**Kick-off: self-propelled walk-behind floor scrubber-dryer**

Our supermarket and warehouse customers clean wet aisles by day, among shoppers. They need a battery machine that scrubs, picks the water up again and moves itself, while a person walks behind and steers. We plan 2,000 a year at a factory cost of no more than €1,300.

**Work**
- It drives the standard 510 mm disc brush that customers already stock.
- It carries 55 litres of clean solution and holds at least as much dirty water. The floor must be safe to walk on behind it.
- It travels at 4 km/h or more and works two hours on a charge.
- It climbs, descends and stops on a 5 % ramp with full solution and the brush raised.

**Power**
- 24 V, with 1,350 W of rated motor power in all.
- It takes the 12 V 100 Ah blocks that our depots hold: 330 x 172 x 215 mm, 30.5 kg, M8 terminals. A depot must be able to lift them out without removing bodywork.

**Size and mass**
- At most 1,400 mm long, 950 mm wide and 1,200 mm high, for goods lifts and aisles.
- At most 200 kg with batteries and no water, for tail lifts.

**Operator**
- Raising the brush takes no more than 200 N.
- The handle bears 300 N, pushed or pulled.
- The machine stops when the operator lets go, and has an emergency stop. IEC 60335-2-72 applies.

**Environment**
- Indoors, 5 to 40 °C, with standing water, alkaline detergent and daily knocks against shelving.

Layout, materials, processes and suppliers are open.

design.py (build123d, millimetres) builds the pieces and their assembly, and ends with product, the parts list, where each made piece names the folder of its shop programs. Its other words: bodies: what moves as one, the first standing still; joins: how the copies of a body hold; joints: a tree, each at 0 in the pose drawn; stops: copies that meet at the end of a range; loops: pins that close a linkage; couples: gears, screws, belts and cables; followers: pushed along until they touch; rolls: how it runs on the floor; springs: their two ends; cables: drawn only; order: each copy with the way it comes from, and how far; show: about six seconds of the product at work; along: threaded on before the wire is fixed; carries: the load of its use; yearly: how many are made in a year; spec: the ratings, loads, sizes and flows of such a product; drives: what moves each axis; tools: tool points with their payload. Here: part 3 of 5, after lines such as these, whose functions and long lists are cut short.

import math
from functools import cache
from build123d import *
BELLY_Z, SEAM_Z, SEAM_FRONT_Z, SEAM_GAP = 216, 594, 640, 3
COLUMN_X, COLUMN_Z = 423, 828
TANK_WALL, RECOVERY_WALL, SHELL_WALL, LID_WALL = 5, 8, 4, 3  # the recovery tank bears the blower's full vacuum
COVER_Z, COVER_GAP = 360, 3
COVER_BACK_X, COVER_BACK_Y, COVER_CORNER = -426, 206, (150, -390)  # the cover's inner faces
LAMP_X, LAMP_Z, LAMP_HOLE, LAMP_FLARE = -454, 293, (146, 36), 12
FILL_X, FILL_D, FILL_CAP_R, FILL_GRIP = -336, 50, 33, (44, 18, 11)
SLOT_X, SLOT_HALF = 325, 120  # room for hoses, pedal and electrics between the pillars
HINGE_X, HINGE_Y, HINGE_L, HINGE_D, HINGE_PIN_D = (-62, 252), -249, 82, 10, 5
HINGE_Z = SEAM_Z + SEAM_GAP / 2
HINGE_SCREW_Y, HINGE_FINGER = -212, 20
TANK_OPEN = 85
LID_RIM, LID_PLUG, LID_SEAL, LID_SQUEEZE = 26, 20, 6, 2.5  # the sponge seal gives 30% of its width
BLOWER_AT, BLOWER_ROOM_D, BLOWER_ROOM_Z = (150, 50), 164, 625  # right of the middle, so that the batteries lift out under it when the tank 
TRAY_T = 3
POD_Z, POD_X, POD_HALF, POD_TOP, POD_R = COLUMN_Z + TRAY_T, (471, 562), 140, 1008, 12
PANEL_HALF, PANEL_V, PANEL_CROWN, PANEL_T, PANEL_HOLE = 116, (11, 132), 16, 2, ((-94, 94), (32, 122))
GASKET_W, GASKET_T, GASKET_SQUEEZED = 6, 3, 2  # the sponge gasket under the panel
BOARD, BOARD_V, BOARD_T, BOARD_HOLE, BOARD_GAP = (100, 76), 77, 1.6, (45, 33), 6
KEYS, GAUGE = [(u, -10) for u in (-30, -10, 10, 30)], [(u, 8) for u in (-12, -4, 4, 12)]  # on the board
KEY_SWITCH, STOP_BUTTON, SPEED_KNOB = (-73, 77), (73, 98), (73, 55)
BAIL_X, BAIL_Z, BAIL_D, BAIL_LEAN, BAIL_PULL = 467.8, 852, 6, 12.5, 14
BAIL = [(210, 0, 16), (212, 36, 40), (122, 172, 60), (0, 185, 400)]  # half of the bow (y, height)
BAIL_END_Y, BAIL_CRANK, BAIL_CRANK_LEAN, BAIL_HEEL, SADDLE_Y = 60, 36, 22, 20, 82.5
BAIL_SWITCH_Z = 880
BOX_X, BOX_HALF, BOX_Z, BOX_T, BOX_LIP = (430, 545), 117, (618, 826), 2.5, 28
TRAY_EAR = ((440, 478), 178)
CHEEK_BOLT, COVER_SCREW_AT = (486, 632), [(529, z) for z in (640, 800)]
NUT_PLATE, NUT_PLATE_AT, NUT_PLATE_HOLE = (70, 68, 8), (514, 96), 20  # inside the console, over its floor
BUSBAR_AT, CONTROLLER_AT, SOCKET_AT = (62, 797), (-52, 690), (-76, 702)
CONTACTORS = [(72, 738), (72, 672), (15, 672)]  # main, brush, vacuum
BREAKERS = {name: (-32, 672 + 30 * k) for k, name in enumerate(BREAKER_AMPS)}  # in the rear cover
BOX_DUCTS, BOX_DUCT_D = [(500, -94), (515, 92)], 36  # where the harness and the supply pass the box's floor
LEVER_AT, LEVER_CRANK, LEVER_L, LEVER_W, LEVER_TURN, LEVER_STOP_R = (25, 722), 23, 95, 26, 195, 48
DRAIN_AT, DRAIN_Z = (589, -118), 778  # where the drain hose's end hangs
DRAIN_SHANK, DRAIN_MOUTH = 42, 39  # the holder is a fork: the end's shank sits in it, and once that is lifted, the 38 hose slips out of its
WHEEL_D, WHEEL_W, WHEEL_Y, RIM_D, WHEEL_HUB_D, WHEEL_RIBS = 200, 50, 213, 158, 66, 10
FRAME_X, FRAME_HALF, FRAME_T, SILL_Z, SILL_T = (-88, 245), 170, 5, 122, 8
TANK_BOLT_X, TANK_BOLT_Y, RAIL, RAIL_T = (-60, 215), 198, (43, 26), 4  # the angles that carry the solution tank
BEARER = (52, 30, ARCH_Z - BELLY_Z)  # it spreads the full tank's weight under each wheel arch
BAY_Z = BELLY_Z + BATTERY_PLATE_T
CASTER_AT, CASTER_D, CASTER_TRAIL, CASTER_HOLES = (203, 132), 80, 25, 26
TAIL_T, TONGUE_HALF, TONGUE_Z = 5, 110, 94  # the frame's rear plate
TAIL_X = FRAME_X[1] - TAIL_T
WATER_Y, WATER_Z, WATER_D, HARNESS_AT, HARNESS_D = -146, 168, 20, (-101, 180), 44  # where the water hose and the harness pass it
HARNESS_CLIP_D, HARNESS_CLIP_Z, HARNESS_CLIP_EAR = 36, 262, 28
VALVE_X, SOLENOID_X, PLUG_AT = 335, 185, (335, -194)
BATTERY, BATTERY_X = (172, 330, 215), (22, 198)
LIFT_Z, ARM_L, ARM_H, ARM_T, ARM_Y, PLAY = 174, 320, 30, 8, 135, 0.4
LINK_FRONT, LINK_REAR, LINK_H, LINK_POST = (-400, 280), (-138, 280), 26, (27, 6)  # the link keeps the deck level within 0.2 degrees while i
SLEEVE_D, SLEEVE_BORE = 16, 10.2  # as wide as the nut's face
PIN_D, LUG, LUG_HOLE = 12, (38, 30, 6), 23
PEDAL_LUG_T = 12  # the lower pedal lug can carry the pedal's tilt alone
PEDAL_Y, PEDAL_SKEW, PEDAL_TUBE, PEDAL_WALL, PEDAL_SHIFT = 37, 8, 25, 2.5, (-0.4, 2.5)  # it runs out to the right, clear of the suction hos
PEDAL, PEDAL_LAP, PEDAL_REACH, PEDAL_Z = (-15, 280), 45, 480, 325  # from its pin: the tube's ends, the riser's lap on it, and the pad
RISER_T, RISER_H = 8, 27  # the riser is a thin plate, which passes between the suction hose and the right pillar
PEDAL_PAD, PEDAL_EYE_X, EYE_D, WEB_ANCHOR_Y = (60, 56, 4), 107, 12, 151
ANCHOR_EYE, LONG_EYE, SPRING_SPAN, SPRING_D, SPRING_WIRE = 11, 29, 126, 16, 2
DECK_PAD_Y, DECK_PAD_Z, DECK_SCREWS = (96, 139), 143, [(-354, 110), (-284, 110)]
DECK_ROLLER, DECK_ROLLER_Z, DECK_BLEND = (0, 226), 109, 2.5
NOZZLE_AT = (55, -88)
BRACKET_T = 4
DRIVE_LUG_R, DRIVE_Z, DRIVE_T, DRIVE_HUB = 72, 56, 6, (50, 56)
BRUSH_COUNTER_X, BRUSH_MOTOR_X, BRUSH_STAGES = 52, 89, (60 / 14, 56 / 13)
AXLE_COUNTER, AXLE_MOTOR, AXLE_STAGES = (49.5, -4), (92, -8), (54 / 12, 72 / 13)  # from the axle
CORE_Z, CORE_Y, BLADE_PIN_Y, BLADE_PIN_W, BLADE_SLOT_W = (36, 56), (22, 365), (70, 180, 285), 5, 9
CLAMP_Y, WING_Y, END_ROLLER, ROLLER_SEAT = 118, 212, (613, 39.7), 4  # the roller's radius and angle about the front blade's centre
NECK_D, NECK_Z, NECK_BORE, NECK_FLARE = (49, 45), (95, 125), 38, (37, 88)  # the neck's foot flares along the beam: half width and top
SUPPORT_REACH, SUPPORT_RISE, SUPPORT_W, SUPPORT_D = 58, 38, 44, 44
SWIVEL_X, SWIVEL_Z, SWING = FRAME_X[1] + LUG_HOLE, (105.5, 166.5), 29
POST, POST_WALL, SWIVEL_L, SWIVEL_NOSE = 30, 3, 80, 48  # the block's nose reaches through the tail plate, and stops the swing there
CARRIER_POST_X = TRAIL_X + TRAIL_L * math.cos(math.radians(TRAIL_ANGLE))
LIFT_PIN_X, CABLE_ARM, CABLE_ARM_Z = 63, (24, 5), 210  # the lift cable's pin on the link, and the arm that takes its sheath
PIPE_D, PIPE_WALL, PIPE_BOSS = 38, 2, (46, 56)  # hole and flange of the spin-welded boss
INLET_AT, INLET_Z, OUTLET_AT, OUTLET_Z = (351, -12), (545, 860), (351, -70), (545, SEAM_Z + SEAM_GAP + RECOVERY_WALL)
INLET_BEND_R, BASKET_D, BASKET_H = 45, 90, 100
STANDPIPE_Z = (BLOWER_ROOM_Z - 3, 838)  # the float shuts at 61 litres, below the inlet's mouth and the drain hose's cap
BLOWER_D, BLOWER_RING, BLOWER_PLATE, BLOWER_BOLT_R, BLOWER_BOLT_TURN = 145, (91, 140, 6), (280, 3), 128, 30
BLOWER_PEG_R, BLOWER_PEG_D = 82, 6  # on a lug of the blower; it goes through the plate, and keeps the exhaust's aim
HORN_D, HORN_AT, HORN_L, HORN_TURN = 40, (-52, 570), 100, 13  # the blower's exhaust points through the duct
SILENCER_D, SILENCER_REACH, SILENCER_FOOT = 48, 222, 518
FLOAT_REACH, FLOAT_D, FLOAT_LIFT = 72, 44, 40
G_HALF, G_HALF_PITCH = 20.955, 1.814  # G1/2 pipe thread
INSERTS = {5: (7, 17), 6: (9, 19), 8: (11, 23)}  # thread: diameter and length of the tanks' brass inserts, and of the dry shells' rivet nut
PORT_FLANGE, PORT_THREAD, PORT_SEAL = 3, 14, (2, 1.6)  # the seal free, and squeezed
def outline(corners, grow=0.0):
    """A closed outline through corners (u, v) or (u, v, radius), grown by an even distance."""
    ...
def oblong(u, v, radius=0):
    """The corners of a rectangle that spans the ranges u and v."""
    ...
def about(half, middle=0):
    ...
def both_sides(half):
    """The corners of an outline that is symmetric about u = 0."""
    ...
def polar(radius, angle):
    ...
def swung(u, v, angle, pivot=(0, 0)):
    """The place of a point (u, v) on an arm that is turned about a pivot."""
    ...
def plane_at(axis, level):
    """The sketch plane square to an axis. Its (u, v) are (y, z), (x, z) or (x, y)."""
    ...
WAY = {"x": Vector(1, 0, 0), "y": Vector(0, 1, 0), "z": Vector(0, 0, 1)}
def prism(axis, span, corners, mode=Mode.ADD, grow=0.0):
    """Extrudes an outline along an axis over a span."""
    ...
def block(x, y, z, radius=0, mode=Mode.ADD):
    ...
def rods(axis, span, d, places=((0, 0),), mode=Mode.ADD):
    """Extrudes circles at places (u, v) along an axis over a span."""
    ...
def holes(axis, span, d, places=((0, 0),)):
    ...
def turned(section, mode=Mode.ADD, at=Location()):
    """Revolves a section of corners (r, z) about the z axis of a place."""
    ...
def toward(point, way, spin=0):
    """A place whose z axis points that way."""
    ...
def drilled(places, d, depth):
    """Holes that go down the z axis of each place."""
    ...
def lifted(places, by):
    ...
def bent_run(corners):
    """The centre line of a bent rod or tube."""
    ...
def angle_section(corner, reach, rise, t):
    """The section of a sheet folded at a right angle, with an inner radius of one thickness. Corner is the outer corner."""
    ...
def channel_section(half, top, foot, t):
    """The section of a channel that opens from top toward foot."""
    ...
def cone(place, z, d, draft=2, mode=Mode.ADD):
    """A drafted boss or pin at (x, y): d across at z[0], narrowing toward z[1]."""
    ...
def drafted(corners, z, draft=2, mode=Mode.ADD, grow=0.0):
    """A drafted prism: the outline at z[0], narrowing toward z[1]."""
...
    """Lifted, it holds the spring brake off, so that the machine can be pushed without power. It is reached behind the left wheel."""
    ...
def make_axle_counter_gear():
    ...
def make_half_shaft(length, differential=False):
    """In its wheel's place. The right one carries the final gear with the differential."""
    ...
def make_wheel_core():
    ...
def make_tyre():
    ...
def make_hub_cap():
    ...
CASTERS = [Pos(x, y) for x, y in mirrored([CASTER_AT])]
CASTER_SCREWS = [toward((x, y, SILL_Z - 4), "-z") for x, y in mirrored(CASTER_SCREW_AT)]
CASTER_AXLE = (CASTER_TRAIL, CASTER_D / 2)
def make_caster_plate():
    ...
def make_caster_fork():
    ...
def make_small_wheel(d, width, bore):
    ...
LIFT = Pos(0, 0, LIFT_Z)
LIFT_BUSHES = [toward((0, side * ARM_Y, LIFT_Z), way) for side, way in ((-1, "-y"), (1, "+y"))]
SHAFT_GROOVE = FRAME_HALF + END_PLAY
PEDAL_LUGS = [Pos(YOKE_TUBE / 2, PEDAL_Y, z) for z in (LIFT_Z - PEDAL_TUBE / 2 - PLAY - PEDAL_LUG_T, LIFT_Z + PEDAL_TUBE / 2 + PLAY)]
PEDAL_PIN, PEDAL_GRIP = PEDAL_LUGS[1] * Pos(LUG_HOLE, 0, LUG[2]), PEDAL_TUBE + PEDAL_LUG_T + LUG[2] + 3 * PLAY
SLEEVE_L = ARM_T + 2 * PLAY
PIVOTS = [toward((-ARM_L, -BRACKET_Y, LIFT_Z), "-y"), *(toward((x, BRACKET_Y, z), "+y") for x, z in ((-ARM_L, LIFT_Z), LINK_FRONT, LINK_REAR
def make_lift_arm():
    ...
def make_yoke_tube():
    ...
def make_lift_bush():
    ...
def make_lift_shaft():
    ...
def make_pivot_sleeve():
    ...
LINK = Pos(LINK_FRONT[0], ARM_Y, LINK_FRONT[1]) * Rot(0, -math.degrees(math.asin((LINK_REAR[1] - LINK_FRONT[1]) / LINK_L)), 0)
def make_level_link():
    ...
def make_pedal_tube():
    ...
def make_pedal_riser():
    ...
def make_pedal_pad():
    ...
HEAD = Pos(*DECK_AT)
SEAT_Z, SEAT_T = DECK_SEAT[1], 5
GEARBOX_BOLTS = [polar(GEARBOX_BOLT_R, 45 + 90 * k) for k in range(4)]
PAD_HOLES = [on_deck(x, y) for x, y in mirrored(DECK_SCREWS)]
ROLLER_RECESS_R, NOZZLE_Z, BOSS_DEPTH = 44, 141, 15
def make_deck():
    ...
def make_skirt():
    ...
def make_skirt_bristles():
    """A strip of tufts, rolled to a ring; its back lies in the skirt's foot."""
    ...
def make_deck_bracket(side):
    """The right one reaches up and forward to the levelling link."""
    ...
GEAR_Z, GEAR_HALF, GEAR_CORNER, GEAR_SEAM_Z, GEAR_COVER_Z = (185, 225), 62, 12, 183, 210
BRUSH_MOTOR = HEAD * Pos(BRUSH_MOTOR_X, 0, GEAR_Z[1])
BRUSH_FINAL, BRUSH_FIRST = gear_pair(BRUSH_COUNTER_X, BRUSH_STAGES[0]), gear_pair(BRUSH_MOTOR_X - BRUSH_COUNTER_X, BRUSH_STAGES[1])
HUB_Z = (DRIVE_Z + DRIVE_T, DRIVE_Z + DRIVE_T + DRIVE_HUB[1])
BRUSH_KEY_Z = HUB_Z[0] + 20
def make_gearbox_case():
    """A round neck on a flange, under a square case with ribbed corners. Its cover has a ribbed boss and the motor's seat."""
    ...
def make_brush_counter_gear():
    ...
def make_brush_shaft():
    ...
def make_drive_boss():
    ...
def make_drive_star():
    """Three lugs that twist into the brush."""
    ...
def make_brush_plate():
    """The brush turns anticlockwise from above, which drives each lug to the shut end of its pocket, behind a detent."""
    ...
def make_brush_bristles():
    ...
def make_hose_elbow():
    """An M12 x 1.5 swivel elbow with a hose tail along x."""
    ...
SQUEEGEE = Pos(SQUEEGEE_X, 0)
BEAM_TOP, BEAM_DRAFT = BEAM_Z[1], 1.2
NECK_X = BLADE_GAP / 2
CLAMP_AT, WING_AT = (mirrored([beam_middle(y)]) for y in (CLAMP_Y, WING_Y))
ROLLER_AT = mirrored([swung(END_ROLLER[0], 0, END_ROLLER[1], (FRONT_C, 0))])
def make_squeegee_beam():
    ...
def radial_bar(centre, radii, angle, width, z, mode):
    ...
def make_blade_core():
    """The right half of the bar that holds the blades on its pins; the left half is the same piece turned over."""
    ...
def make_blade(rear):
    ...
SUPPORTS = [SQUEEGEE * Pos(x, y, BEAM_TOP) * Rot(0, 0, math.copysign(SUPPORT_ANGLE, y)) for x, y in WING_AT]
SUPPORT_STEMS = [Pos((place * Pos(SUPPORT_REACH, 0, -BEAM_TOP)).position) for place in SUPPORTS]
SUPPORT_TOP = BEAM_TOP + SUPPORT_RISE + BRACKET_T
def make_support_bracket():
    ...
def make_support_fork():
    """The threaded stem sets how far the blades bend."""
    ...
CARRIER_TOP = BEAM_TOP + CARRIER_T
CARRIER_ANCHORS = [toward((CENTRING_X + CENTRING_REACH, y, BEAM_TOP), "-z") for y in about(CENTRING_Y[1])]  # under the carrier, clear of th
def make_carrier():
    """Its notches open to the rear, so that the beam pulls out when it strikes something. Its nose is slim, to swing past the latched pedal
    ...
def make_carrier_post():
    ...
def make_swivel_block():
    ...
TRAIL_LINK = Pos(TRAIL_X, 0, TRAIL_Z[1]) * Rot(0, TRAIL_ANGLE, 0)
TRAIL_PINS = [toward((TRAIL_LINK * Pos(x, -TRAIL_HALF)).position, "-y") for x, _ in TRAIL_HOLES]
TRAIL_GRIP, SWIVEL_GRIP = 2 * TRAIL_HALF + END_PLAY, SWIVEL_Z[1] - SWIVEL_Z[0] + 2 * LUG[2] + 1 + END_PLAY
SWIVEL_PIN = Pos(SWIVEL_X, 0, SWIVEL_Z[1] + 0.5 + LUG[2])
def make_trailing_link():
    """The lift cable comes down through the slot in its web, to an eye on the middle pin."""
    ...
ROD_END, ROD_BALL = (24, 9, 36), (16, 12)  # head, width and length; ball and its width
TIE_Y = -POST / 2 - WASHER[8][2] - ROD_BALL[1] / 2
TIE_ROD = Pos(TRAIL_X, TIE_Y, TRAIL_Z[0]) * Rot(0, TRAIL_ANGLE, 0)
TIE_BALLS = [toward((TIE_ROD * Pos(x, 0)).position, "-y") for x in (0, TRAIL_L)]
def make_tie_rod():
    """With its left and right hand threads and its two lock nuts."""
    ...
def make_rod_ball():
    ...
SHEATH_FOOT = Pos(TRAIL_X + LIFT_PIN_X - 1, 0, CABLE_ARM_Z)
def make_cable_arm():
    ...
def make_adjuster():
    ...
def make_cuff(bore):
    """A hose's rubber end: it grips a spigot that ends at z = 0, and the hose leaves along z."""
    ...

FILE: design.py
# ================================================================ Fittings of the tanks
HINGES = [Pos(x, HINGE_Y, HINGE_Z) for x in HINGE_X]
LEAF_REACH = HINGE_SCREW_Y - HINGE_Y + 9


def countersink(screws, lift):
    for place in screws:
        turned([(0, 0.01), (5.61, 0.01), (2.6, -SEAM_GAP), (0, -SEAM_GAP)], Mode.SUBTRACT, HINGES[0].inverse() * place * Pos(0, 0, lift))


def make_lower_leaf():
    """The forked leaf of a loose-pin flush hinge."""
    with BuildPart() as leaf:
        block(about(HINGE_L / 2), (0, LEAF_REACH + 9), about(SEAM_GAP / 2), 3)
        rods("x", about(HINGE_L / 2), HINGE_D)
        block(about(HINGE_L / 2 - HINGE_FINGER), (-HINGE_D, LEAF_REACH + 0.5), about(HINGE_D), mode=Mode.SUBTRACT)
        holes("x", about(HINGE_L / 2), HINGE_PIN_D)
        countersink(HINGE_LOWER[:2], SEAM_GAP)
    return leaf.part


def make_upper_leaf():
    """Its lug meets the lower pad when the tank is wide open."""
    x, pad = about(HINGE_L / 2 - HINGE_FINGER - 0.2), HINGE_D / 2 + 0.5
    with BuildPart() as leaf:
        block(x, (0, LEAF_REACH), about(SEAM_GAP / 2), 3)
        rods("x", x, HINGE_D)
        prism("x", x, [swung(u, v, -TANK_OPEN) for u, v in ((pad - 3, 0), (pad - 1, 0), (pad, -3), (pad, -9), (pad - 3, -9))])
        holes("x", x, HINGE_PIN_D + 0.1)
        countersink(HINGE_UPPER[:2], SEAM_GAP)
    return leaf.part


def make_hinge_pin():
    with BuildPart() as pin:
        rods("x", about(HINGE_L / 2), HINGE_PIN_D)
        rods("x", (-HINGE_L / 2 - 2.5, -HINGE_L / 2), 8)
    return pin.part


def make_foot():
    with BuildPart() as foot:
        turned([(0, 0), (9, 0), (8, SEAM_GAP), (0, SEAM_GAP)])
        shank(5, INSERTS[5][1] - 3)
    return foot.part


def make_lid_seal():
    """A sponge profile round the opening; the lid's plug squeezes it. The channel that clips on to the edge is left out."""
    with BuildPart() as seal:
        lid_prism(LID_RIM)
        lid_prism(LID_RIM + LID_SEAL + LID_SQUEEZE, Mode.SUBTRACT)
        add(crown(), mode=Mode.INTERSECT)
        add(crown(LID_PLUG - 2), mode=Mode.SUBTRACT)
    return seal.part


def cap_grip(inset):
    """The finger grip on the fill cap, or with an inset the hollow under it."""
    length, width, height = FILL_GRIP
    with BuildPart() as grip:
        drafted(oblong(about(length / 2), about(width / 2), 7), (8 - inset, 8 + height - inset), 20, grow=-inset)
    return grip.part


def make_fill_cap():
    r, plug, wall = FILL_CAP_R, FILL_D / 2, 2
    with BuildPart() as cap:
        turned([(0, 8), (r - 0.3, 8, 3), (r, 0), (r - wall, 0), (r - wall - 0.3, 6, 1), (plug - 0.2, 6, 0.6), (plug - 0.6, -10), (plug - wall + 0.1, -10), (plug - wall - 0.2, 6, 0.6), (0, 6)])
        add(cap_grip(0))
        add(cap_grip(wall), mode=Mode.SUBTRACT)
    return cap.part


LAMP, LAMP_BACK = Pos(0, 0, LAMP_Z), COVER_BACK_X + 20
LAMP_FACE = oblong(about(LAMP_HOLE[0] / 2 - 6), about(LAMP_HOLE[1] / 2 - 6), 4)


def make_lamp_body():
    half_w, half_h = (size / 2 - 1 for size in LAMP_HOLE)
    with BuildPart() as body:
        prism("x", (LAMP_X + 2, LAMP_BACK), oblong(about(half_w), about(half_h), 3))
        prism("x", (COVER_BACK_X, COVER_BACK_X + 3), oblong(about(LAMP_EAR + 8), about(9), 4))
        prism("x", (LAMP_X, LAMP_X + 14), LAMP_FACE, Mode.SUBTRACT)
        holes("x", (COVER_BACK_X, LAMP_BACK), CLEAR[5], [(y, 0) for y in about(LAMP_EAR)])
        for y in (y for y in range(-60, 61, 10) if abs(y) > 10):
            block((LAMP_BACK - 12, LAMP_BACK), about(3, y), about(half_h), mode=Mode.SUBTRACT)
    return body.part


def make_lamp_optic():
    """Six LEDs, each in its reflector."""
    with BuildPart() as optic:
        prism("x", (LAMP_X + 3, LAMP_X + 14), LAMP_FACE)
        for k in range(6):
            turned([(0, 0), (10.3, 0), (4, -8), (2.5, -8), (2.5, -5, 2.4), (0, -5)], Mode.SUBTRACT, toward((LAMP_X + 3, 22 * (k - 2.5), 0), "-x"))
    return optic.part


STAYS = [Pos(STAY_X, 0) * Rot(0, 0, turn) for turn in (180, 0)]


def make_cover_stay():
    with BuildPart() as stay:
        prism("x", about(15), angle_section((COVER_BACK_Y, COVER_Z), STAY_TOP[0] - 12 - COVER_BACK_Y, STAY_SIDE[0] - 12 - COVER_Z, STAY_T))
        holes("z", (COVER_Z - STAY_T, COVER_Z), CLEAR[6], [(0, y) for y in STAY_TOP])
        holes("y", (COVER_BACK_Y - STAY_T, COVER_BACK_Y), CLEAR[6], [(0, z) for z in STAY_SIDE])
    return stay.part


def make_drain_plug():
    with BuildPart() as plug:
        turned([(0, -PORT_THREAD), (G_HALF / 2, -PORT_THREAD), (G_HALF / 2, 0), (21, 0), (21, 24, 4), (0, 24)])
        holes("z", (4, 24), 5, [polar(22, 30 * k) for k in range(12)])
    return plug.part


VALVE_OUT, VALVE_STEM = BELLY_Z - PORT_FACE - WATER_Z, 22


def make_valve_body():
    """A ball valve with a strainer bowl; its hose tail points forward."""
    with BuildPart() as valve:
        turned([(0, -PORT_THREAD), (G_HALF / 2, -PORT_THREAD), (G_HALF / 2, 0), (12, 0), (12, 9), (15, 11), (15, 32), (17, 34), (17, 72, 6), (0, 72)])
        prism("z", (0, 8), hexagon(27))
        rods("y", (0, 22), 9, [(0, VALVE_STEM)])
        rods("x", (-38, 0), 10, [(0, VALVE_OUT)])
        holes("z", (-PORT_THREAD, 66), 13)
        holes("x", (-38, 0), 7, [(0, VALVE_OUT)])
    return valve.part


def make_valve_handle():
    with BuildPart() as handle:
        prism("y", (18, 25), [(u, VALVE_STEM + v, r) for u, v, r in both_sides([(8, 8, 6), (22, 5, 4), (22, -5, 4), (8, -8, 6)])])
        holes("y", (18, 22.1), 9.1, [(0, VALVE_STEM)])
    return handle.part


SOLENOID, SOLENOID_TAIL = Pos(SOLENOID_X, WATER_Y, WATER_Z), 36


def make_solenoid():
    back = -FLANGE_Y - WATER_Y
    with BuildPart() as valve:
        block(about(18), (back, 14), about(14), 2)
        rods("x", about(SOLENOID_TAIL), 10)
        rods("z", (14, 40), 26)
        block(about(6), (10, 20), (22, 34))
        holes("x", about(SOLENOID_TAIL), 7)
        holes("y", (back, back + 10), 4, [(x, 0) for x in (-12, 12)])
    return valve.part


BATTERIES = [Pos(x, 0, BAY_Z) * Rot(0, 0, turn) for x, turn in zip(BATTERY_X, (0, 180))]
POLE_Y, POLE_TOP = 135, BATTERY[2] + 8
POLES = [battery * Pos(0, y, POLE_TOP) for battery in BATTERIES for y in about(POLE_Y)]
PLUS_POLE = POLES[1]


def make_battery():
    length, width, height = BATTERY
    with BuildPart() as battery:
        block(about(length / 2 - 2), about(width / 2 - 2), (0, height - 25), 6)
        block(about(length / 2), about(width / 2), (height - 25, height), 6)
        for y in about(75):  # a handle over a well at each end
            block(about(55), about(32, y), (height - 22, height), 8, Mode.SUBTRACT)
            block(about(56), about(9, y), (height - 5, height))
        rods("z", (height, POLE_TOP), 20, [(0, y) for y in about(POLE_Y)])
        holes("z", (POLE_TOP - 15, POLE_TOP), 8, [(0, y) for y in about(POLE_Y)])
    return battery.part


FUSE_STUD, FUSE_BAR_T = (36, 0, 30), 3


def make_main_fuse():
    """A terminal fuse: its bar is bolted on the plus pole, and the lead goes on its stud."""
    x, _, top = FUSE_STUD
    with BuildPart() as fuse:
        block((-10, x + 12), about(10), (0, FUSE_BAR_T), 3)
        block(about(11, x), about(10), (FUSE_BAR_T, 16), 3)
        prism("z", (16, 22), [(x + u, v) for u, v in hexagon(FLATS[8])])
        rods("z", (22, top), 8, [(x, 0)])
        holes("z", (0, FUSE_BAR_T), CLEAR[8])
    return fuse.part


def make_harness_clip():
    """A rubber-lined P-clip, which bears on z = 0 and is screwed at the origin."""
    r, centre = HARNESS_CLIP_D / 2, [(-HARNESS_CLIP_EAR, HARNESS_CLIP_D / 2)]
    with BuildPart() as clip:
        rods("x", about(7.5), HARNESS_CLIP_D, centre)
        block(about(7.5), (-HARNESS_CLIP_EAR, 8), (0, TRAY_T))
        holes("x", about(7.5), 2 * r - 6, centre)
        holes("z", (0, TRAY_T), CLEAR[6])
    return clip.part


# ================================================================ Air and dirty water
BLOWER = Pos(*BLOWER_AT) * Rot(0, 0, HORN_TURN)
RING_SQUEEZED = 2 / 3 * BLOWER_RING[2]
FAN_Z = (BLOWER_ROOM_Z - RING_SQUEEZED - 72, BLOWER_ROOM_Z - RING_SQUEEZED)
BLOWER_FOOT, BLOWER_MOTOR_R = FAN_Z[0] - 82, 45
BLOWER_PLATE_Z = FAN_Z[0] - RING_SQUEEZED - BLOWER_PLATE[1]
BLOWER_SPACER_L = UNDER_TANK - BLOWER_PLATE_Z - BLOWER_PLATE[1]


def make_blower_case():
    """A two-stage bypass blower with a tangential horn for its working air; the motor is cooled apart."""
    r, (low, top), m = BLOWER_D / 2, FAN_Z, BLOWER_MOTOR_R
    with BuildPart() as case:
        turned([(0, top), (r, top, 2), (r, low), (m, low), (m, BLOWER_FOOT, 8), (0, BLOWER_FOOT)])
        rods("x", (0, HORN_L), HORN_D, [HORN_AT])
        radial_bar(0, (r - 10, BLOWER_PEG_R + 7), BLOWER_BOLT_TURN - HORN_TURN, 16, (low, low + 4), Mode.ADD)
        cone(polar(BLOWER_PEG_R, BLOWER_BOLT_TURN - HORN_TURN), (low, BLOWER_PLATE_Z - 3), BLOWER_PEG_D, 1)
        fans = [(0, top), (22, top), (22, top - 1.5), (r - 1.5, top - 1.5), (r - 1.5, low + 4), (5.05, low + 4)]
        motor = [(5.05, low - 6), (m - 3, low - 6), (m - 3, low - 18), (24, low - 18), (24, low - 55), (m - 3, low - 55), (m - 3, BLOWER_FOOT + 10), (5.05, BLOWER_FOOT + 10), (5.05, BLOWER_FOOT + 3), (0, BLOWER_FOOT + 3)]
        turned(fans + motor, Mode.SUBTRACT)
        holes("x", (10, HORN_L), HORN_D - 4, [HORN_AT])
        holes("x", about(m + 1), 9, [(y, BLOWER_FOOT + 18) for y in (-24, -8, 8, 24)])
    return case.part


SILENCER_GRIP = 22
HORN_CLIP = BLOWER * toward((HORN_L - SILENCER_GRIP / 2, *HORN_AT), "+x", -90)


def make_silencer():
    """A rubber elbow, lined with foam. It takes the wet exhaust out of the battery bay, and blows it down between the pillars."""
    (y, z), start, bore = HORN_AT, HORN_L - SILENCER_GRIP, HORN_D - 2
    run = bent_run([(HORN_L, y, z), (SILENCER_REACH, y, z, 36), (SILENCER_REACH, y, SILENCER_FOOT)])
    with BuildPart() as elbow:
        sweep(plane_at("x", HORN_L) * Pos(y, z) * Face(Wire.make_circle(SILENCER_D / 2), [Wire.make_circle(bore / 2)]), run)
        rods("x", (start, HORN_L), HORN_D + 6, [HORN_AT])
        holes("x", (start, HORN_L), HORN_D - 1, [HORN_AT])
    return elbow.part

def make_blower_rotor():
    low, top = FAN_Z
    with BuildPart() as rotor:
        rods("z", (BLOWER_FOOT + 3.1, top - 8), 10)
        rods("z", (low - 55, low - 18), 46.5)
        rods("z", (low - 68, low - 55), 26)
        for z in (low + 22, low + 48):
            rods("z", (z, z + 1.5), BLOWER_D - 16)
            for k in range(9):
                radial_bar(0, (20, BLOWER_D / 2 - 8.5), 40 * k, 1.2, (z + 1, z + 12), Mode.ADD)
    return rotor.part


def make_blower_plate():
    corners = [c for k in range(3) for c in ((*polar(BLOWER_PLATE[0] / 2 + 12, 120 * k), 14), (*polar(BLOWER_RING[1] / 2 + 12, 120 * k + 60), 80))]
    with BuildPart() as plate:
        prism("z", (0, BLOWER_PLATE[1]), corners)
        holes("z", (0, BLOWER_PLATE[1]), BLOWER_RING[0])
        holes("z", (0, BLOWER_PLATE[1]), CLEAR[6], [polar(BLOWER_BOLT_R, 120 * k) for k in range(3)])
        holes("z", (0, BLOWER_PLATE[1]), BLOWER_PEG_D + 0.2, [(BLOWER_PEG_R, 0)])
    return plate.part


def make_blower_ring():
    return make_ring(*BLOWER_RING)


def make_pipe_boss():
    """It is spin-welded into the tank's floor, and its pipe is fused into it."""
    body, flange = (d / 2 for d in PIPE_BOSS)
    with BuildPart() as boss:
        turned([(PIPE_D / 2, PORT_FLANGE), (flange, PORT_FLANGE), (flange, 0), (body, 0), (body, 1 - RECOVERY_WALL), (body - 1, -RECOVERY_WALL), (PIPE_D / 2, -RECOVERY_WALL)])
    return boss.part


def make_pipe(z):
    return make_ring(PIPE_D - 2 * PIPE_WALL, PIPE_D, z[1] - z[0])


INLET_HEAD, BEND_SOCKET = Pos(*INLET_AT, INLET_Z[1]), 16


def make_inlet_bend():
    """It turns the dirty water down into the basket, away from the float's intake."""
    r, outside, bore = INLET_BEND_R, PIPE_D + 6, PIPE_D - 2 * PIPE_WALL
    with BuildPart() as bend:
        revolve(Face(Wire.make_circle(outside / 2), [Wire.make_circle(bore / 2)]), Axis((-r, 0, 0), (0, -1, 0)), 180)
        rods("z", (-BEND_SOCKET, 0), outside, [(0, 0), (-2 * r, 0)])
        holes("z", (-BEND_SOCKET, 0), PIPE_D)
        holes("z", (-BEND_SOCKET, 0), bore, [(-2 * r, 0)])
    return bend.part


def make_basket():
    """It twists on to the bend's mouth, under the lid, and keeps back the debris. Its bayonet is left out, and its slots are drawn fewer."""
    r, neck, floor = BASKET_D / 2, PIPE_D / 2 + 3, -BASKET_H
    with BuildPart() as basket:
        turned([(neck, -2), (neck + 3, -2), (neck + 3, -12), (r, -16), (r - 4, floor, 4), (0, floor), (0, floor + 2), (r - 6, floor + 2, 2), (r - 2, -18), (neck, -14)])
        for angle in range(0, 360, 10):
            radial_bar(0, (r - 10, r + 1), angle, 3, (floor + 8, -30), Mode.SUBTRACT)
    return basket.part


FLOAT_HEAD, FLOAT_SEAT, FLOAT_SOCKET = Pos(*BLOWER_AT, STANDPIPE_Z[1]), 17, (PIPE_D + 5, 24)
FLOAT_Z = -4 - math.sqrt((FLOAT_D / 2) ** 2 - FLOAT_SEAT**2) - FLOAT_LIFT  # the ball's centre at rest


def make_float_cage():
    """The ball rises with the dirty water and shuts the way to the standpipe."""
    r, floor, ball = FLOAT_D / 2 + 0.6, FLOAT_Z - FLOAT_D / 2, [(-FLOAT_REACH, 0)]
    duct = oblong((-FLOAT_REACH - r - 3, r + 3), about(r + 3), r + 2)
    with BuildPart() as cage:
        prism("z", (-4, 26), duct)
        rods("z", (-FLOAT_SOCKET[1], 0), FLOAT_SOCKET[0] + 5)
        rods("z", (floor - 3, 0), 2 * r + 5, ball)
        prism("z", (2, 23), duct, Mode.SUBTRACT, -3)
        holes("z", (-FLOAT_SOCKET[1], 0), FLOAT_SOCKET[0])
        holes("z", (0, 2), PIPE_D - 2 * PIPE_WALL)
        holes("z", (floor, -4), 2 * r, ball)
        holes("z", (-4, 2), 2 * FLOAT_SEAT, ball)
        for angle in range(0, 360, 60):
            radial_bar(-FLOAT_REACH, (0, r + 4), angle, 14, (floor + 4, -12), Mode.SUBTRACT)
    return cage.part


def make_float_sleeve():
    """The rubber lining of the cage's socket, which grips and seals the standpipe."""
    return make_ring(PIPE_D - 0.7, FLOAT_SOCKET[0] + 0.4, FLOAT_SOCKET[1])


def make_float_filter():
    """A sock of open-cell foam over the cage, which keeps spray and lint out of the blower."""
    return make_ring(FLOAT_D + 5, FLOAT_D + 22, FLOAT_D / 2 - FLOAT_Z - 4)


def make_float_ball():
    with BuildPart() as ball:
        Sphere(FLOAT_D / 2)
    return ball.part


def make_drain_end():
    """The drain hose's end, with its screw cap and the strap that keeps the cap."""
    loop, shank_r = [(20, 6), (54, 6, 18), (54, 48, 18), (20, 48)], DRAIN_SHANK / 2
    with BuildPart() as end:
        turned([(16, -30), (shank_r - 1, -30), (shank_r, -27), (shank_r, 0), (shank_r + 3, 0), (shank_r + 3, 44), (25, 44), (25, 52, 2), (0, 52), (0, 48), (16, 48)])
        with BuildPart():
            prism("y", about(5), loop)
            prism("y", about(5), [(10, 6), *loop[1:3], (10, 48)], Mode.SUBTRACT, -2.5)
    return end.part


# ================================================================ Electrical box
TRAY_FACE, HOLDER_T = BOX_X[0] + TRAY_T, BOX_T
on_tray = lambda u, v: plane_at("x", TRAY_FACE).location * Pos(u, v)
on_cover = lambda u, v: plane_at("x", BOX_X[1]).location * Pos(u, v)
FOOT_T = 3
# Each kind of device: places, half the distance of its two screws, body (half width, half length, height), studs and their size.
DEVICES = {
    "busbar": ([BUSBAR_AT], 38, (31, 11, 14), [(-22, 0), (0, 0), (22, 0)], 6),
    "contactor": (CONTACTORS, 22, (16, 23, 46), [(0, 12), (0, -12)], 6),
    "controller": ([CONTROLLER_AT], 34, (28, 40, 38), [(-21, -28), (-7, -28), (7, -28), (21, -28)], 5),
}
STUD_H = 10
DEVICE_HOLES = [on_tray(u + du, v) for places, half, *_ in DEVICES.values() for u, v in places for du in about(half)]
COVER_SCREWS = [toward((x, side * SLOT_HALF, z), way) for side, way in ((-1, "-y"), (1, "+y")) for x, z in COVER_SCREW_AT]
HOLDER_Y, HOLDER_SCREWS = (-112, -72), [(y, DRAIN_Z - 34) for y in (-98, -80)]
LEVER = on_cover(*LEVER_AT)
LEVER_STOPS = [swung(side * (LEVER_W / 2 + 3.5), -LEVER_STOP_R, turn, LEVER_AT) for side, turn in ((-1, 0), (1, LEVER_TURN))]
LEVER_STUD = LEVER * Pos(0, -LEVER_CRANK, PLAY + ARM_T)
SHEATH_HEAD = toward((BOX_X[1] + PLAY + ARM_T + LONG_EYE, LEVER_AT[0], BOX_Z[0]), "-z")  # on a tongue of the box's floor
BOX_FLOOR = BOX_Z[0] + TRAY_T
BREAKER_BODY, BREAKER_STUDS, BREAKER_TIP = (16, 26, 26), (7, -7), 34  # its supply and its load stud, and how far they reach in
BUSHING = {"socket": 22, "stop": 22, "key": 19, "breaker": 12, "knob": 10}  # the threads of the panel parts


def make_tray():
    """The roof, front wall and floor of the box."""
    (front, rear), half, (ear_x, ear_y), (x, y, _) = BOX_X, BOX_HALF, TRAY_EAR, SHEATH_HEAD.position
    roof = [(half, ear_x[0]), (ear_y, ear_x[0], 8), (ear_y, ear_x[1], 8), (SLOT_HALF, ear_x[1] + 20, 10), (SLOT_HALF, rear + 8, 6)]
    tongue = [(rear, y - 24, 6), (x + 11, y - 10, 8), (x + 11, y + 10, 8), (rear, y + 24, 6)]
    with BuildPart() as tray:
        prism("y", about(half), [(x, z + (POD_Z + BOX_Z[0]) / 2, *r) for z, x, *r in channel_section((POD_Z - BOX_Z[0]) / 2, front, ear_x[0], TRAY_T)])
        prism("z", (COLUMN_Z, POD_Z), [(u, v, *r) for v, u, *r in both_sides(roof)])
        prism("z", (BOX_Z[0], BOX_FLOOR), [(ear_x[0], -half), (rear, -half, 4), *tongue, (rear, half, 4), (ear_x[0], half)])
        drilled(lifted(TRAY_BOLTS, TRAY_T) + lifted(POD_BOLTS, TRAY_T) + [SHEATH_HEAD], CLEAR[6], TRAY_T)
        holes("z", (COLUMN_Z, POD_Z), POD_DUCT_D, [POD_DUCT])
        holes("z", (BOX_Z[0], BOX_FLOOR), BOX_DUCT_D, BOX_DUCTS)
        drilled(DEVICE_HOLES, CLINCH[4][0], TRAY_T)
    return tray.part


def make_tray_cheek():
    """Two of them brace the tray, and take the push on the handle down into the pillars."""
    y = (0, SLOT_HALF - BOX_HALF)
    with BuildPart() as cheek:
        prism("y", y, [(BOX_X[0], BOX_Z[0], 3), (BOX_X[1] - 7, BOX_Z[0], 6), (BOX_X[1] - 7, COLUMN_Z), (BOX_X[0], COLUMN_Z, 3)])
        holes("y", y, CLEAR[6] + 1, [CHEEK_BOLT])
        holes("y", y, CLEAR[5], COVER_SCREW_AT)
    return cheek.part


def make_nut_plate():
    length, width, t = NUT_PLATE
    with BuildPart() as plate:
        block(about(length / 2), about(width / 2), (0, t), 8)
        holes("z", (0, t), 6, [(x, 0) for x in about(NUT_PLATE_HOLE)])
    return plate.part


def make_rear_cover():
    x = (BOX_X[1] - BOX_T, BOX_X[1])
    with BuildPart() as cover:
        prism("z", (BOX_FLOOR + 0.5, BOX_Z[1]), [(u, v, *r) for v, u, *r in channel_section(BOX_HALF, BOX_X[1], BOX_X[1] - BOX_LIP, BOX_T)])
        holes("y", ACROSS, CLINCH[5][0], COVER_SCREW_AT)
        holes("x", x, CLINCH[4][0], HOLDER_SCREWS + LEVER_STOPS)
        holes("x", x, CLEAR[10], [LEVER_AT])
        holes("x", x, BUSHING["socket"] + 0.4, [SOCKET_AT])
        holes("x", x, BUSHING["breaker"] + 0.4, BREAKERS.values())
    return cover.part


def make_device(kind):
    """A bought device on a foot with two screw holes, with its terminal studs on top."""
    _, half, (u, v, height), studs, d = DEVICES[kind]
    with BuildPart() as device:
        block(about(half + 5), about(min(v, 12)), (0, FOOT_T), 3)
        block(about(u), about(v), (0, height), 3)
        rods("z", (height, height + STUD_H), d, studs)
        for x, y in studs:
            prism("z", (height, height + 4), [(x + a, y + b) for a, b in hexagon(FLATS[d])])
        if kind in ("contactor", "controller"):
            block(about(6), (v - 1, v + 5), (height - 20, height - 8))  # the plug of its coil or signals
        holes("z", (0, FOOT_T), CLEAR[4], [(x, 0) for x in about(half)])
    return device.part


def make_breaker():
    """A thermal breaker that stays off until its button is pushed. Its origin is on the cover's outer face."""
    (width, length, depth), studs = BREAKER_BODY, [(0, v) for v in BREAKER_STUDS]
    with BuildPart() as breaker:
        block(about(width / 2), about(length / 2), (-BOX_T - depth, -BOX_T), 2)
        rods("z", (-BOX_T, 6), BUSHING["breaker"])
        rods("z", (6, 13), 6)
        rods("z", (-BOX_T - BREAKER_TIP, -BOX_T - depth), 5, studs)
    return breaker.part


def make_breaker_boot():
    """The breaker's nut, with a clear cap that seals the button."""
    with BuildPart() as boot:
        prism("z", (0, 5), hexagon(16))
        turned([(0, 5), (7.5, 5), (7.5, 8), (5, 10), (5, 15, 2), (0, 15)])
        holes("z", (0, 6.5), BUSHING["breaker"])
        holes("z", (6.5, 13.5), 7)
    return boot.part


def make_lever():
    with BuildPart() as lever:
        prism("z", (PLAY, PLAY + ARM_T), oblong(about(LEVER_W / 2), (-LEVER_L, LEVER_W / 2), 12))
        holes("z", (0, SLEEVE_L), SLEEVE_D + 0.1)
        holes("z", (0, SLEEVE_L), 8, [(0, -LEVER_CRANK)])
    return lever.part


def make_hose_holder():
    back, (x, y), (near, far), r = BOX_X[1], DRAIN_AT, HOLDER_Y, 31
    root, mouth = back + 3 * HOLDER_T, DRAIN_MOUTH / 2
    fork = [(x + 22, y - r, 5), (x + 22, y - mouth, 5), (x, y - mouth), (x, y + mouth), (x + 22, y + mouth, 5), (x + 22, y + r, 5)]
    with BuildPart() as holder:
        prism("y", HOLDER_Y, angle_section((back, DRAIN_Z), root - back, -44, HOLDER_T))
        prism("z", (DRAIN_Z - HOLDER_T, DRAIN_Z), [(root, far), (root, near, 2), (x - r + 4, y - r, 14), *fork, (root + 10, far, 6)])
        holes("z", (DRAIN_Z - HOLDER_T, DRAIN_Z), DRAIN_SHANK + 0.5, [DRAIN_AT])
        holes("x", (back, back + HOLDER_T), CLEAR[4], HOLDER_SCREWS)
    return holder.part


# ================================================================ Controls
on_panel = lambda u, v, z=PANEL_T: PANEL.location * Pos(u, v, GASKET_SQUEEZED + z)
BOARD_SCREWS = [(u, BOARD_V + v) for u in about(BOARD_HOLE[0]) for v in about(BOARD_HOLE[1])]
BOARD_BACK = -BOARD_GAP - BOARD_T
PANEL_PARTS = {"stop": STOP_BUTTON, "key": KEY_SWITCH, "knob": SPEED_KNOB}
KEY_D, GAUGE_D, BARREL_L = 9, 4, 34


def make_panel():
    z = (0, PANEL_T)
    with BuildPart() as panel:
        prism("z", z, both_sides([(PANEL_HALF, PANEL_V[0], 12), (PANEL_HALF, PANEL_V[1], 12), (0, PANEL_V[1] + PANEL_CROWN, 300)]))
        holes("z", z, CLEAR[5], PANEL_SCREWS)
        holes("z", z, 4.2, BOARD_SCREWS)  # for clinch standoffs
        for name, place in PANEL_PARTS.items():
            holes("z", z, BUSHING[name] + 0.4, [place])
        for d, places in ((KEY_D, KEYS), (GAUGE_D, GAUGE)):
            holes("z", z, d, [(u, BOARD_V + v) for u, v in places])
    return panel.part


def gasket_outline(grow):
    return outline(oblong(*PANEL_HOLE, 8), grow)


def make_panel_gasket():
    """The spacers under the panel's screws let it be squeezed by a third."""
    with BuildPart() as gasket:
        extrude(gasket_outline(GASKET_W) - gasket_outline(0), GASKET_T, dir=WAY["z"])
    return gasket.part


def make_keypad():
    """An unbroken mat of translucent silicone over four tactile switches; the battery gauge shines through its four studs."""
    with BuildPart() as pad:
        block(about(42), about(22), (0, 1), 4)
        for place in KEYS:
            turned([(0, 3.5), (7, 3.5, 1.5), (7.5, 1), (2, 1), (2, -2.8), (0, -2.8)], at=Pos(*place))
        rods("z", (-PANEL_T - 3, 1.6), GAUGE_D - 0.2, GAUGE)
    return pad.part


def make_control_board():
    with BuildPart() as board:
        block(about(BOARD[0] / 2), about(BOARD[1] / 2), (0, BOARD_T))
        holes("z", (0, BOARD_T), 3.2, [(u, v - BOARD_V) for u, v in BOARD_SCREWS])
    return board.part


def barrel(d, head):
    """A panel part's threaded barrel, under a head of corners (r, z)."""
    turned([(0, -BARREL_L), (d / 2 - 1, -BARREL_L), (d / 2 - 1, -14), (d / 2, -14), (d / 2, 0), *head, (0, head[-1][1])])


def make_stop_button():
    with BuildPart() as button:
        barrel(BUSHING["stop"], [(14, 0), (14, 8), (9, 8), (9, 14), (17, 14), (17, 24, 6)])
    return button.part


def make_key_switch():
    with BuildPart() as switch:
        barrel(BUSHING["key"], [(12, 0), (11, 4)])
        prism("x", about(1.2), [(-4, 4), (4, 4), (4, 9), (10, 11, 3), (10, 28, 6), (-10, 28, 6), (-10, 11, 3), (-4, 9)])
    return switch.part


def make_charge_socket():
    """Its three live sleeves lie deep in an insulator, where no key or finger reaches them."""
    with BuildPart() as socket:
        barrel(BUSHING["socket"], [(15, 0), (15, 5)])
        holes("z", (-10, 5), 17)
        rods("z", (-10, 2), 14)
        holes("z", (-12, 2), 2.6, [polar(4, 120 * k) for k in range(3)])
    return socket.part


def make_socket_cap():
    with BuildPart() as cap:
        turned([(0, 8), (17, 8, 2), (17, 1), (14.8, 1), (14.8, 5), (0, 5)])
        block(about(6), (-25, -15), (6, 8), 3)
    return cap.part


def make_potentiometer():
    with BuildPart() as pot:
        turned([(0, -16), (12, -16), (12, -PANEL_T), (BUSHING["knob"] / 2, -PANEL_T), (BUSHING["knob"] / 2, 6), (3.05, 6), (3.05, -10), (0, -10)])
    return pot.part


KNOB_SCREW = toward((9, 0, 12), "+x")


def make_potentiometer_shaft():
    with BuildPart() as shaft:
        rods("z", (-10, 16), 6)
    return shaft.part


def make_speed_knob():
    with BuildPart() as knob:
        turned([(0, 19), (10, 19, 2), (11, 7), (13, 6), (13, 4), (7, 4), (7, 7), (3.05, 7), (3.05, 16), (0, 16)])
        holes("x", (0, 13), 3, [(0, KNOB_SCREW.position.Z)])
    return knob.part


def make_panel_nut(d):
    with BuildPart() as nut:
        prism("z", (0, 3), hexagon(d + 4))
        holes("z", (0, 3), d)
    return nut.part


BAIL_AXIS = Pos(BAIL_X, 0, BAIL_Z)
leaning = lambda y, height, lean: (-height * math.sin(math.radians(lean)), y, height * math.cos(math.radians(lean)))
# From the crank that works the switch, round the bow, to the heel that stops it on the console.
BAIL_RUN = [leaning(-BAIL_END_Y, BAIL_CRANK, BAIL_CRANK_LEAN), (0, -BAIL_END_Y, 0, 10), *((*leaning(-y, h, BAIL_LEAN), r) for y, h, r in BAIL + [(-y, h, r) for y, h, r in BAIL[-2::-1]]), (0, BAIL_END_Y, 0, 10), (0, BAIL_END_Y, -BAIL_HEEL)]


def make_bail():
    run = bent_run(BAIL_RUN)
    with BuildPart() as bail:
        sweep(Plane(run @ 0, z_dir=run % 0) * Face(Wire.make_circle(BAIL_D / 2)), run)
    return bail.part


SADDLE_T = 2


def make_saddle():
    t, r = SADDLE_T, POD_X[0] - BAIL_X
    with BuildPart() as saddle:
        prism("y", about(14), [(0, SADDLE_RISE + 7), (-t, SADDLE_RISE + 7), (-t, r + t), (-2 * r - t, r + t, r + t - 0.1), (-2 * r - t, -r - t, r + t - 0.1), (0, -r - t), (0, -r), (-2 * r, -r, r - 0.1), (-2 * r, r, r - 0.1), (0, r)])
        holes("x", (-t, 0), CLEAR[5], [(y, SADDLE_RISE) for y in (-8, 8)])
    return saddle.part


SWITCH_L = 26
PLUNGER_OUT = POD_X[0] - BAIL_X + (BAIL_SWITCH_Z - BAIL_Z + 2.5) * math.tan(math.radians(BAIL_CRANK_LEAN)) - BAIL_D / 2 - 1.8


def make_bail_switch():
    with BuildPart() as switch:
        prism("z", (0, 2.5), hexagon(15))
        rods("z", (-SWITCH_L, 0), 12)
        holes("z", (-14, 2.5), 5.1)
    return switch.part


def make_plunger():
    with BuildPart() as plunger:
        turned([(0, -6), (2.5, -6), (2.5, PLUNGER_OUT, 1.5), (0, PLUNGER_OUT)])
    return plunger.part


# ================================================================ The machine
SIDES = ("left", "right")
ROLLERS = [SQUEEGEE * Pos(*place, BEAM_TOP + ROLLER_SEAT) for place in ROLLER_AT]
DECK_ROLLER_AT = HEAD * Pos(*DECK_ROLLER, DECK_ROLLER_Z)
SLEEVES = PIVOTS + [LEVER]
PIVOT_NUTS = [place * Pos(0, 0, -t) * Rot(180, 0, 0) for place, t in zip(SLEEVES, [BRACKET_T] * 3 + [LINK_POST[1], BOX_T])]
CLEVIS_PINS = [(PEDAL_PIN, PEDAL_GRIP), (SWIVEL_PIN, SWIVEL_GRIP), *((pin, TRAIL_GRIP) for pin in TRAIL_PINS)]
NOZZLE = HEAD * Pos(*NOZZLE_AT, NOZZLE_Z)
LEVEL_ELBOWS = [port * Rot(0, 0, turn) for port, turn in zip(lifted(LEVEL_PORTS, PORT_FACE), (-69, 111))]
NECK_CUFF = SQUEEGEE * Pos(NECK_X, 0, NECK_Z[1])
PIPE_CUFFS = [toward((*at, z[0]), "-z") for at, z in ((INLET_AT, INLET_Z), (OUTLET_AT, OUTLET_Z))]
SPRINGS = [(groove_of(WEB_ANCHOR), PEDAL_HOOK), *((groove_of(foot, LONG_EYE), groove_of(carrier)) for foot, carrier in zip(FOOT_ANCHORS, CARRIER_ANCHORS))]
ADJUSTERS = [(SHEATH_FOOT, CABLE_ARM[1]), (SHEATH_HEAD, TRAY_T)]  # each with the sheet that its nuts clamp
CUFF_CLIPS = [place * Pos(0, 0, -11) for place in PIPE_CUFFS]
FLIP = Rot(180, 0, 0)

if __name__ == "__main__":
    sill, lug, arm, ring, core, stay = make_sill(), make_lug(), make_lift_arm(), make_blower_ring(), make_blade_core(), make_cover_stay()
    motor_bearing, shaft_bearing, key, anchor = make_bearing(12, 32, 10), make_bearing(20, 47, 14), make_key(), make_anchor(5, 5)
    roller, roller_hub, black_knob = make_roller(), make_roller_hub(), make_cross_knob(60, 22)
    assembly = Compound(children=[
        Location() * make_frame_channel(),  # Frame channel-1
        *[Pos(0, 0, SILL_Z + SILL_T / 2) * turn * sill for turn in (FLIP, Location())],  # Sill
        Location() * make_tail_plate(),  # Tail plate-1
        *[place * make_tank_rail() for place in RAILS],  # Tank rail
        *[place * make_tank_bearer() for place in TANK_BOLTS[:2]],  # Tank bearer
        Location() * make_battery_plate(),  # Battery plate-1
        *[place * lug for place in [Pos(FRAME_X[1], 0, SWIVEL_Z[1] + 0.5), PEDAL_LUGS[1]]],  # Lug
        PEDAL_LUGS[0] * make_lug(PEDAL_LUG_T),  # Pedal lug-1
        Location() * make_swivel_foot(),  # Swivel foot-1
        Location() * make_link_post(),  # Link post-1
        *[place * anchor for place in [WEB_ANCHOR, *CARRIER_ANCHORS]],  # Anchor
        *[place * make_anchor(8, LUG[2], LONG_EYE) for place in FOOT_ANCHORS],  # Foot anchor
        toward((TAIL_X, *HARNESS_AT), "+x") * make_cable_grommet(HARNESS_D - 8, HARNESS_D, TAIL_T),  # Harness grommet-1
        toward((TAIL_X, WATER_Y, WATER_Z), "+x") * make_cable_grommet(WATER_D - 7, WATER_D, TAIL_T),  # Hose grommet-1
        *[spring_between(*pair) * make_spring() for pair in SPRINGS],  # Spring
        AXLE * make_transaxle_case(),  # Transaxle case-1
        TRACTION * make_motor_stator(TRACTION_D, TRACTION_L),  # Traction stator-1
        TRACTION * make_motor_rotor(TRACTION_D, TRACTION_L, AXLE_FIRST[0], (-19, -7), 28),  # Traction rotor-1
        *[place * motor_bearing for place in motor_bearings(TRACTION, TRACTION_L)],  # Traction bearing
        TRACTION * Pos(0, 0, TRACTION_L) * make_traction_brake(),  # Traction brake-1
        BRAKE_END * make_brake_lever(),  # Brake lever-1
        AXLE * Pos(AXLE_COUNTER[0], 0, AXLE_COUNTER[1]) * make_axle_counter_gear(),  # Axle counter gear-1
        WHEELS[0] * make_half_shaft(WHEEL_Y + AXLE_CASE_Y[1] - 20.2),  # Left half shaft-1
        WHEELS[1] * make_half_shaft(WHEEL_Y - AXLE_CASE_Y[1] + 20, True),  # Right half shaft-1
        *[place * shaft_bearing for place in AXLE_BEARINGS],  # Axle bearing
        *[place * make_shaft_seal(6) for place in lifted(AXLE_BEARINGS, 14)],  # Axle seal
        *[place * make_cap_screw(8, 20) for place in AXLE_SCREWS],  # Axle screw
        *[place * key for place in lifted(WHEELS, WHEEL_KEY_Z) + [HEAD * Pos(0, 0, BRUSH_KEY_Z)]],  # Key
        *[place * make_wheel_core() for place in WHEELS],  # Wheel core
        *[place * make_tyre() for place in WHEELS],  # Tyre
        *[place * make_ring(*WASHER["wide"]) for place in lifted(WHEELS, WHEEL_HUB_Z[1]) + [HEAD * Pos(0, 0, HUB_Z[0]) * FLIP]],  # End washer
        *[place * make_hex_bolt(8, 20) for place in lifted(WHEELS, WHEEL_HUB_Z[1] + 3) + [HEAD * Pos(0, 0, HUB_Z[0] - 3) * FLIP]],  # End bolt
        *[place * make_hub_cap() for place in lifted(WHEELS, WHEEL_SEAT_Z)],  # Hub cap
        *[place * make_caster_plate() for place in CASTERS],  # Caster plate
        *[place * make_caster_fork() for place in CASTERS],  # Caster fork
        *[place * toward((CASTER_AXLE[0], 0, CASTER_AXLE[1]), "+y") * make_small_wheel(CASTER_D, 31.6, 10) for place in CASTERS],  # Caster wheel
        *[place * make_cap_screw(6, 12) for place in CASTER_SCREWS],  # Caster screw
        LIFT * make_yoke_tube(),  # Yoke tube-1
        *[Pos(0, y, LIFT_Z) * arm for y in (-ARM_Y - ARM_T, ARM_Y)],  # Lift arm
        *[place * make_lift_bush() for place in LIFT_BUSHES],  # Lift bush
        toward((0, 0, LIFT_Z), "+y") * make_lift_shaft(),  # Lift shaft-1
        *[toward((0, side * SHAFT_GROOVE, LIFT_Z), way) * make_e_clip(12) for side, way in ((-1, "-y"), (1, "+y"))],  # Shaft clip
        PEDAL_AT * make_pedal_tube(),  # Pedal tube-1
        PEDAL_AT * make_pedal_riser(),  # Pedal riser-1
        PEDAL_AT * Pos(PEDAL_REACH - PEDAL_PAD[0] / 2 + 5, (PEDAL_TUBE + RISER_T) / 2, PEDAL_Z) * make_pedal_pad(),  # Pedal pad-1
        PEDAL_EYE * make_eye_bolt(),  # Eye bolt-1
        PEDAL_EYE * Pos(0, 0, -PEDAL_TUBE) * FLIP * make_nut(5, 4.7, 1.5),  # Eye nut-1
        PEDAL_PIN * make_clevis_pin(PEDAL_GRIP),  # Pedal pin-1
        SWIVEL_PIN * make_clevis_pin(SWIVEL_GRIP),  # Swivel pin-1
        *[place * make_clevis_pin(TRAIL_GRIP) for place in TRAIL_PINS],  # Link pin
        *[place * Pos(0, 0, -grip - CLIP[9][1]) * Rot(0, 0, 180) * make_e_clip(9) for place, grip in CLEVIS_PINS],  # Pin clip
        LINK * make_level_link(),  # Level link-1
        *[place * make_pivot_sleeve() for place in SLEEVES],  # Pivot sleeve
        *[place * make_ring(*WASHER[10]) for place in lifted(SLEEVES, SLEEVE_L)],  # Pivot washer
        *[place * make_hex_bolt(10, 30) for place in lifted(SLEEVES, SLEEVE_L + WASHER[10][2])],  # Pivot bolt
        *[place * make_nut(10, 8.4, 3) for place in PIVOT_NUTS],  # Pivot nut
        HEAD * make_deck(),  # Deck-1
        HEAD * make_skirt(),  # Skirt-1
        HEAD * make_skirt_bristles(),  # Skirt bristles-1
        Location() * make_deck_bracket(-1),  # Left deck bracket-1
        Location() * make_deck_bracket(1),  # Right deck bracket-1
        *[HEAD * Pos(*place, DECK_PAD_Z + BRACKET_T) * make_cap_screw(8, 16) for place in PAD_HOLES],  # Bracket screw

        HEAD * make_gearbox_case(),  # Gearbox case-1
        BRUSH_MOTOR * make_motor_stator(BRUSH_MOTOR_D, BRUSH_MOTOR_L),  # Brush stator-1
        BRUSH_MOTOR * make_motor_rotor(BRUSH_MOTOR_D, BRUSH_MOTOR_L, BRUSH_FIRST[0], (-18, -6)),  # Brush rotor-1
        *[place * motor_bearing for place in motor_bearings(BRUSH_MOTOR, BRUSH_MOTOR_L)],  # Brush motor bearing
        HEAD * Pos(BRUSH_COUNTER_X, 0) * make_brush_counter_gear(),  # Brush counter gear-1
        HEAD * make_brush_shaft(),  # Brush shaft-1
        *[HEAD * Pos(0, 0, z) * shaft_bearing for z in (SEAT_Z + 3, GEAR_Z[0] - 14)],  # Brush bearing
        HEAD * toward((0, 0, SEAT_Z - SEAT_T + 7), "-z") * make_shaft_seal(7),  # Brush seal-1
        *[HEAD * toward((*place, SEAT_Z - SEAT_T), "-z") * make_cap_screw(8, 20) for place in GEARBOX_BOLTS],  # Gearbox screw
        HEAD * Pos(0, 0, HUB_Z[0]) * make_drive_boss(),  # Drive boss-1
        HEAD * Pos(0, 0, DRIVE_Z) * make_drive_star(),  # Drive star-1
        HEAD * make_brush_plate(),  # Brush plate-1
        HEAD * make_brush_bristles(),  # Brush bristles-1
        *[place * make_hose_elbow() for place in [NOZZLE, *LEVEL_ELBOWS]],  # Hose elbow
        DECK_ROLLER_AT * roller,  # Deck roller-1
        DECK_ROLLER_AT * roller_hub,  # Deck roller hub-1
        *[place * roller for place in ROLLERS],  # End roller
        *[place * roller_hub for place in ROLLERS],  # End roller hub
        *[place * FLIP * make_hex_bolt(8, 50) for place in lifted([DECK_ROLLER_AT, *ROLLERS], -BOSS_DEPTH)],  # Roller screw
        *[place * make_dome_nut() for place in lifted([DECK_ROLLER_AT, *ROLLERS], ROLLER_TOP)],  # Roller nut
        Pos(SWIVEL_X, 0) * make_swivel_block(),  # Swivel block-1
        Location() * make_cable_arm(),  # Cable arm-1
        TRAIL_LINK * make_trailing_link(),  # Trailing link-1
        TIE_ROD * make_tie_rod(),  # Tie rod-1
        *[place * make_rod_ball() for place in TIE_BALLS],  # Rod ball
        *[place * FLIP * make_ring(*WASHER[8]) for place in lifted(TIE_BALLS, -ROD_BALL[1] / 2)],  # Rod washer
        *[place * make_hex_bolt(8, 55) for place in lifted(TIE_BALLS, ROD_BALL[1] / 2)],  # Rod bolt
        *[place * FLIP * make_nut(8, 6.8, 2.4) for place in lifted(TIE_BALLS, TIE_Y - POST / 2)],  # Rod nut
        *[place * make_adjuster() for place, _ in ADJUSTERS],  # Cable adjuster
        *[seat * make_nut(6, 3) for place, t in ADJUSTERS for seat in (place, place * Pos(0, 0, -t) * FLIP)],  # Adjuster nut
        SQUEEGEE * make_carrier(),  # Carrier-1
        Pos(CARRIER_POST_X, 0, CARRIER_TOP) * make_carrier_post(),  # Carrier post-1
        SQUEEGEE * make_squeegee_beam(),  # Squeegee beam-1
        *[SQUEEGEE * Pos(0, 0, sum(CORE_Z) / 2) * turn * core for turn in (FLIP, Location())],  # Blade core
        SQUEEGEE * make_blade(False),  # Front blade-1
        SQUEEGEE * make_blade(True),  # Rear blade-1
        *[SQUEEGEE * toward((*place, CORE_Z[0]), "-z") * make_hex_bolt(8, 60) for place in CLAMP_AT],  # Clamp bolt
        *[SQUEEGEE * toward((*place, CORE_Z[0]), "-z") * make_hex_bolt(8, 55) for place in WING_AT],  # Wing bolt
        *[SQUEEGEE * Pos(*place, CARRIER_TOP) * Rot(0, 0, 20) * make_cross_knob(62, 28) for place in CLAMP_AT],  # Yellow knob
        *[place * make_support_bracket() for place in SUPPORTS],  # Support bracket
        *[place * black_knob for place in lifted(SUPPORTS, BRACKET_T) + lifted(SUPPORT_STEMS, SUPPORT_TOP)],  # Black knob
        *[place * make_support_fork() for place in SUPPORT_STEMS],  # Support fork
        *[place * toward((0, 0, SUPPORT_D / 2), "+y") * make_small_wheel(SUPPORT_D, 19.6, 6) for place in SUPPORT_STEMS],  # Support wheel
        *[place * FLIP * make_nut(8, 6.8) for place in lifted(SUPPORT_STEMS, SUPPORT_TOP - BRACKET_T)],  # Support nut
        NECK_CUFF * make_cuff(NECK_D[1]),  # Squeegee cuff-1
        *[place * make_tank_boss(8) for place in insert_places(TANKS, 8)],  # M8 boss
        *[place * make_brass_insert(8) for place in insert_places(TANKS, 8)],  # M8 insert
        *[place * make_tank_boss(6) for place in insert_places(TANKS, 6)],  # M6 boss
        *[place * make_brass_insert(6) for place in insert_places(TANKS, 6)],  # M6 insert
        *[place * make_tank_boss(5) for place in insert_places(TANKS, 5)],  # M5 boss
        *[place * make_brass_insert(5) for place in insert_places(TANKS, 5)],  # M5 insert
        *[place * make_insert(6, SHELL_WALL) for place in insert_places(SHELLS, 6)],  # M6 shell insert
        *[place * make_insert(5, SHELL_WALL) for place in insert_places(SHELLS, 5)],  # M5 shell insert
        *[place * make_cap_screw(8, 40) for place in lifted(TANK_BOLTS[:2], BEARER[2] + RAIL_T)],  # Front tank screw
        *[place * make_cap_screw(8, 25) for place in lifted(TANK_BOLTS[2:], RAIL_T)],  # Tank screw
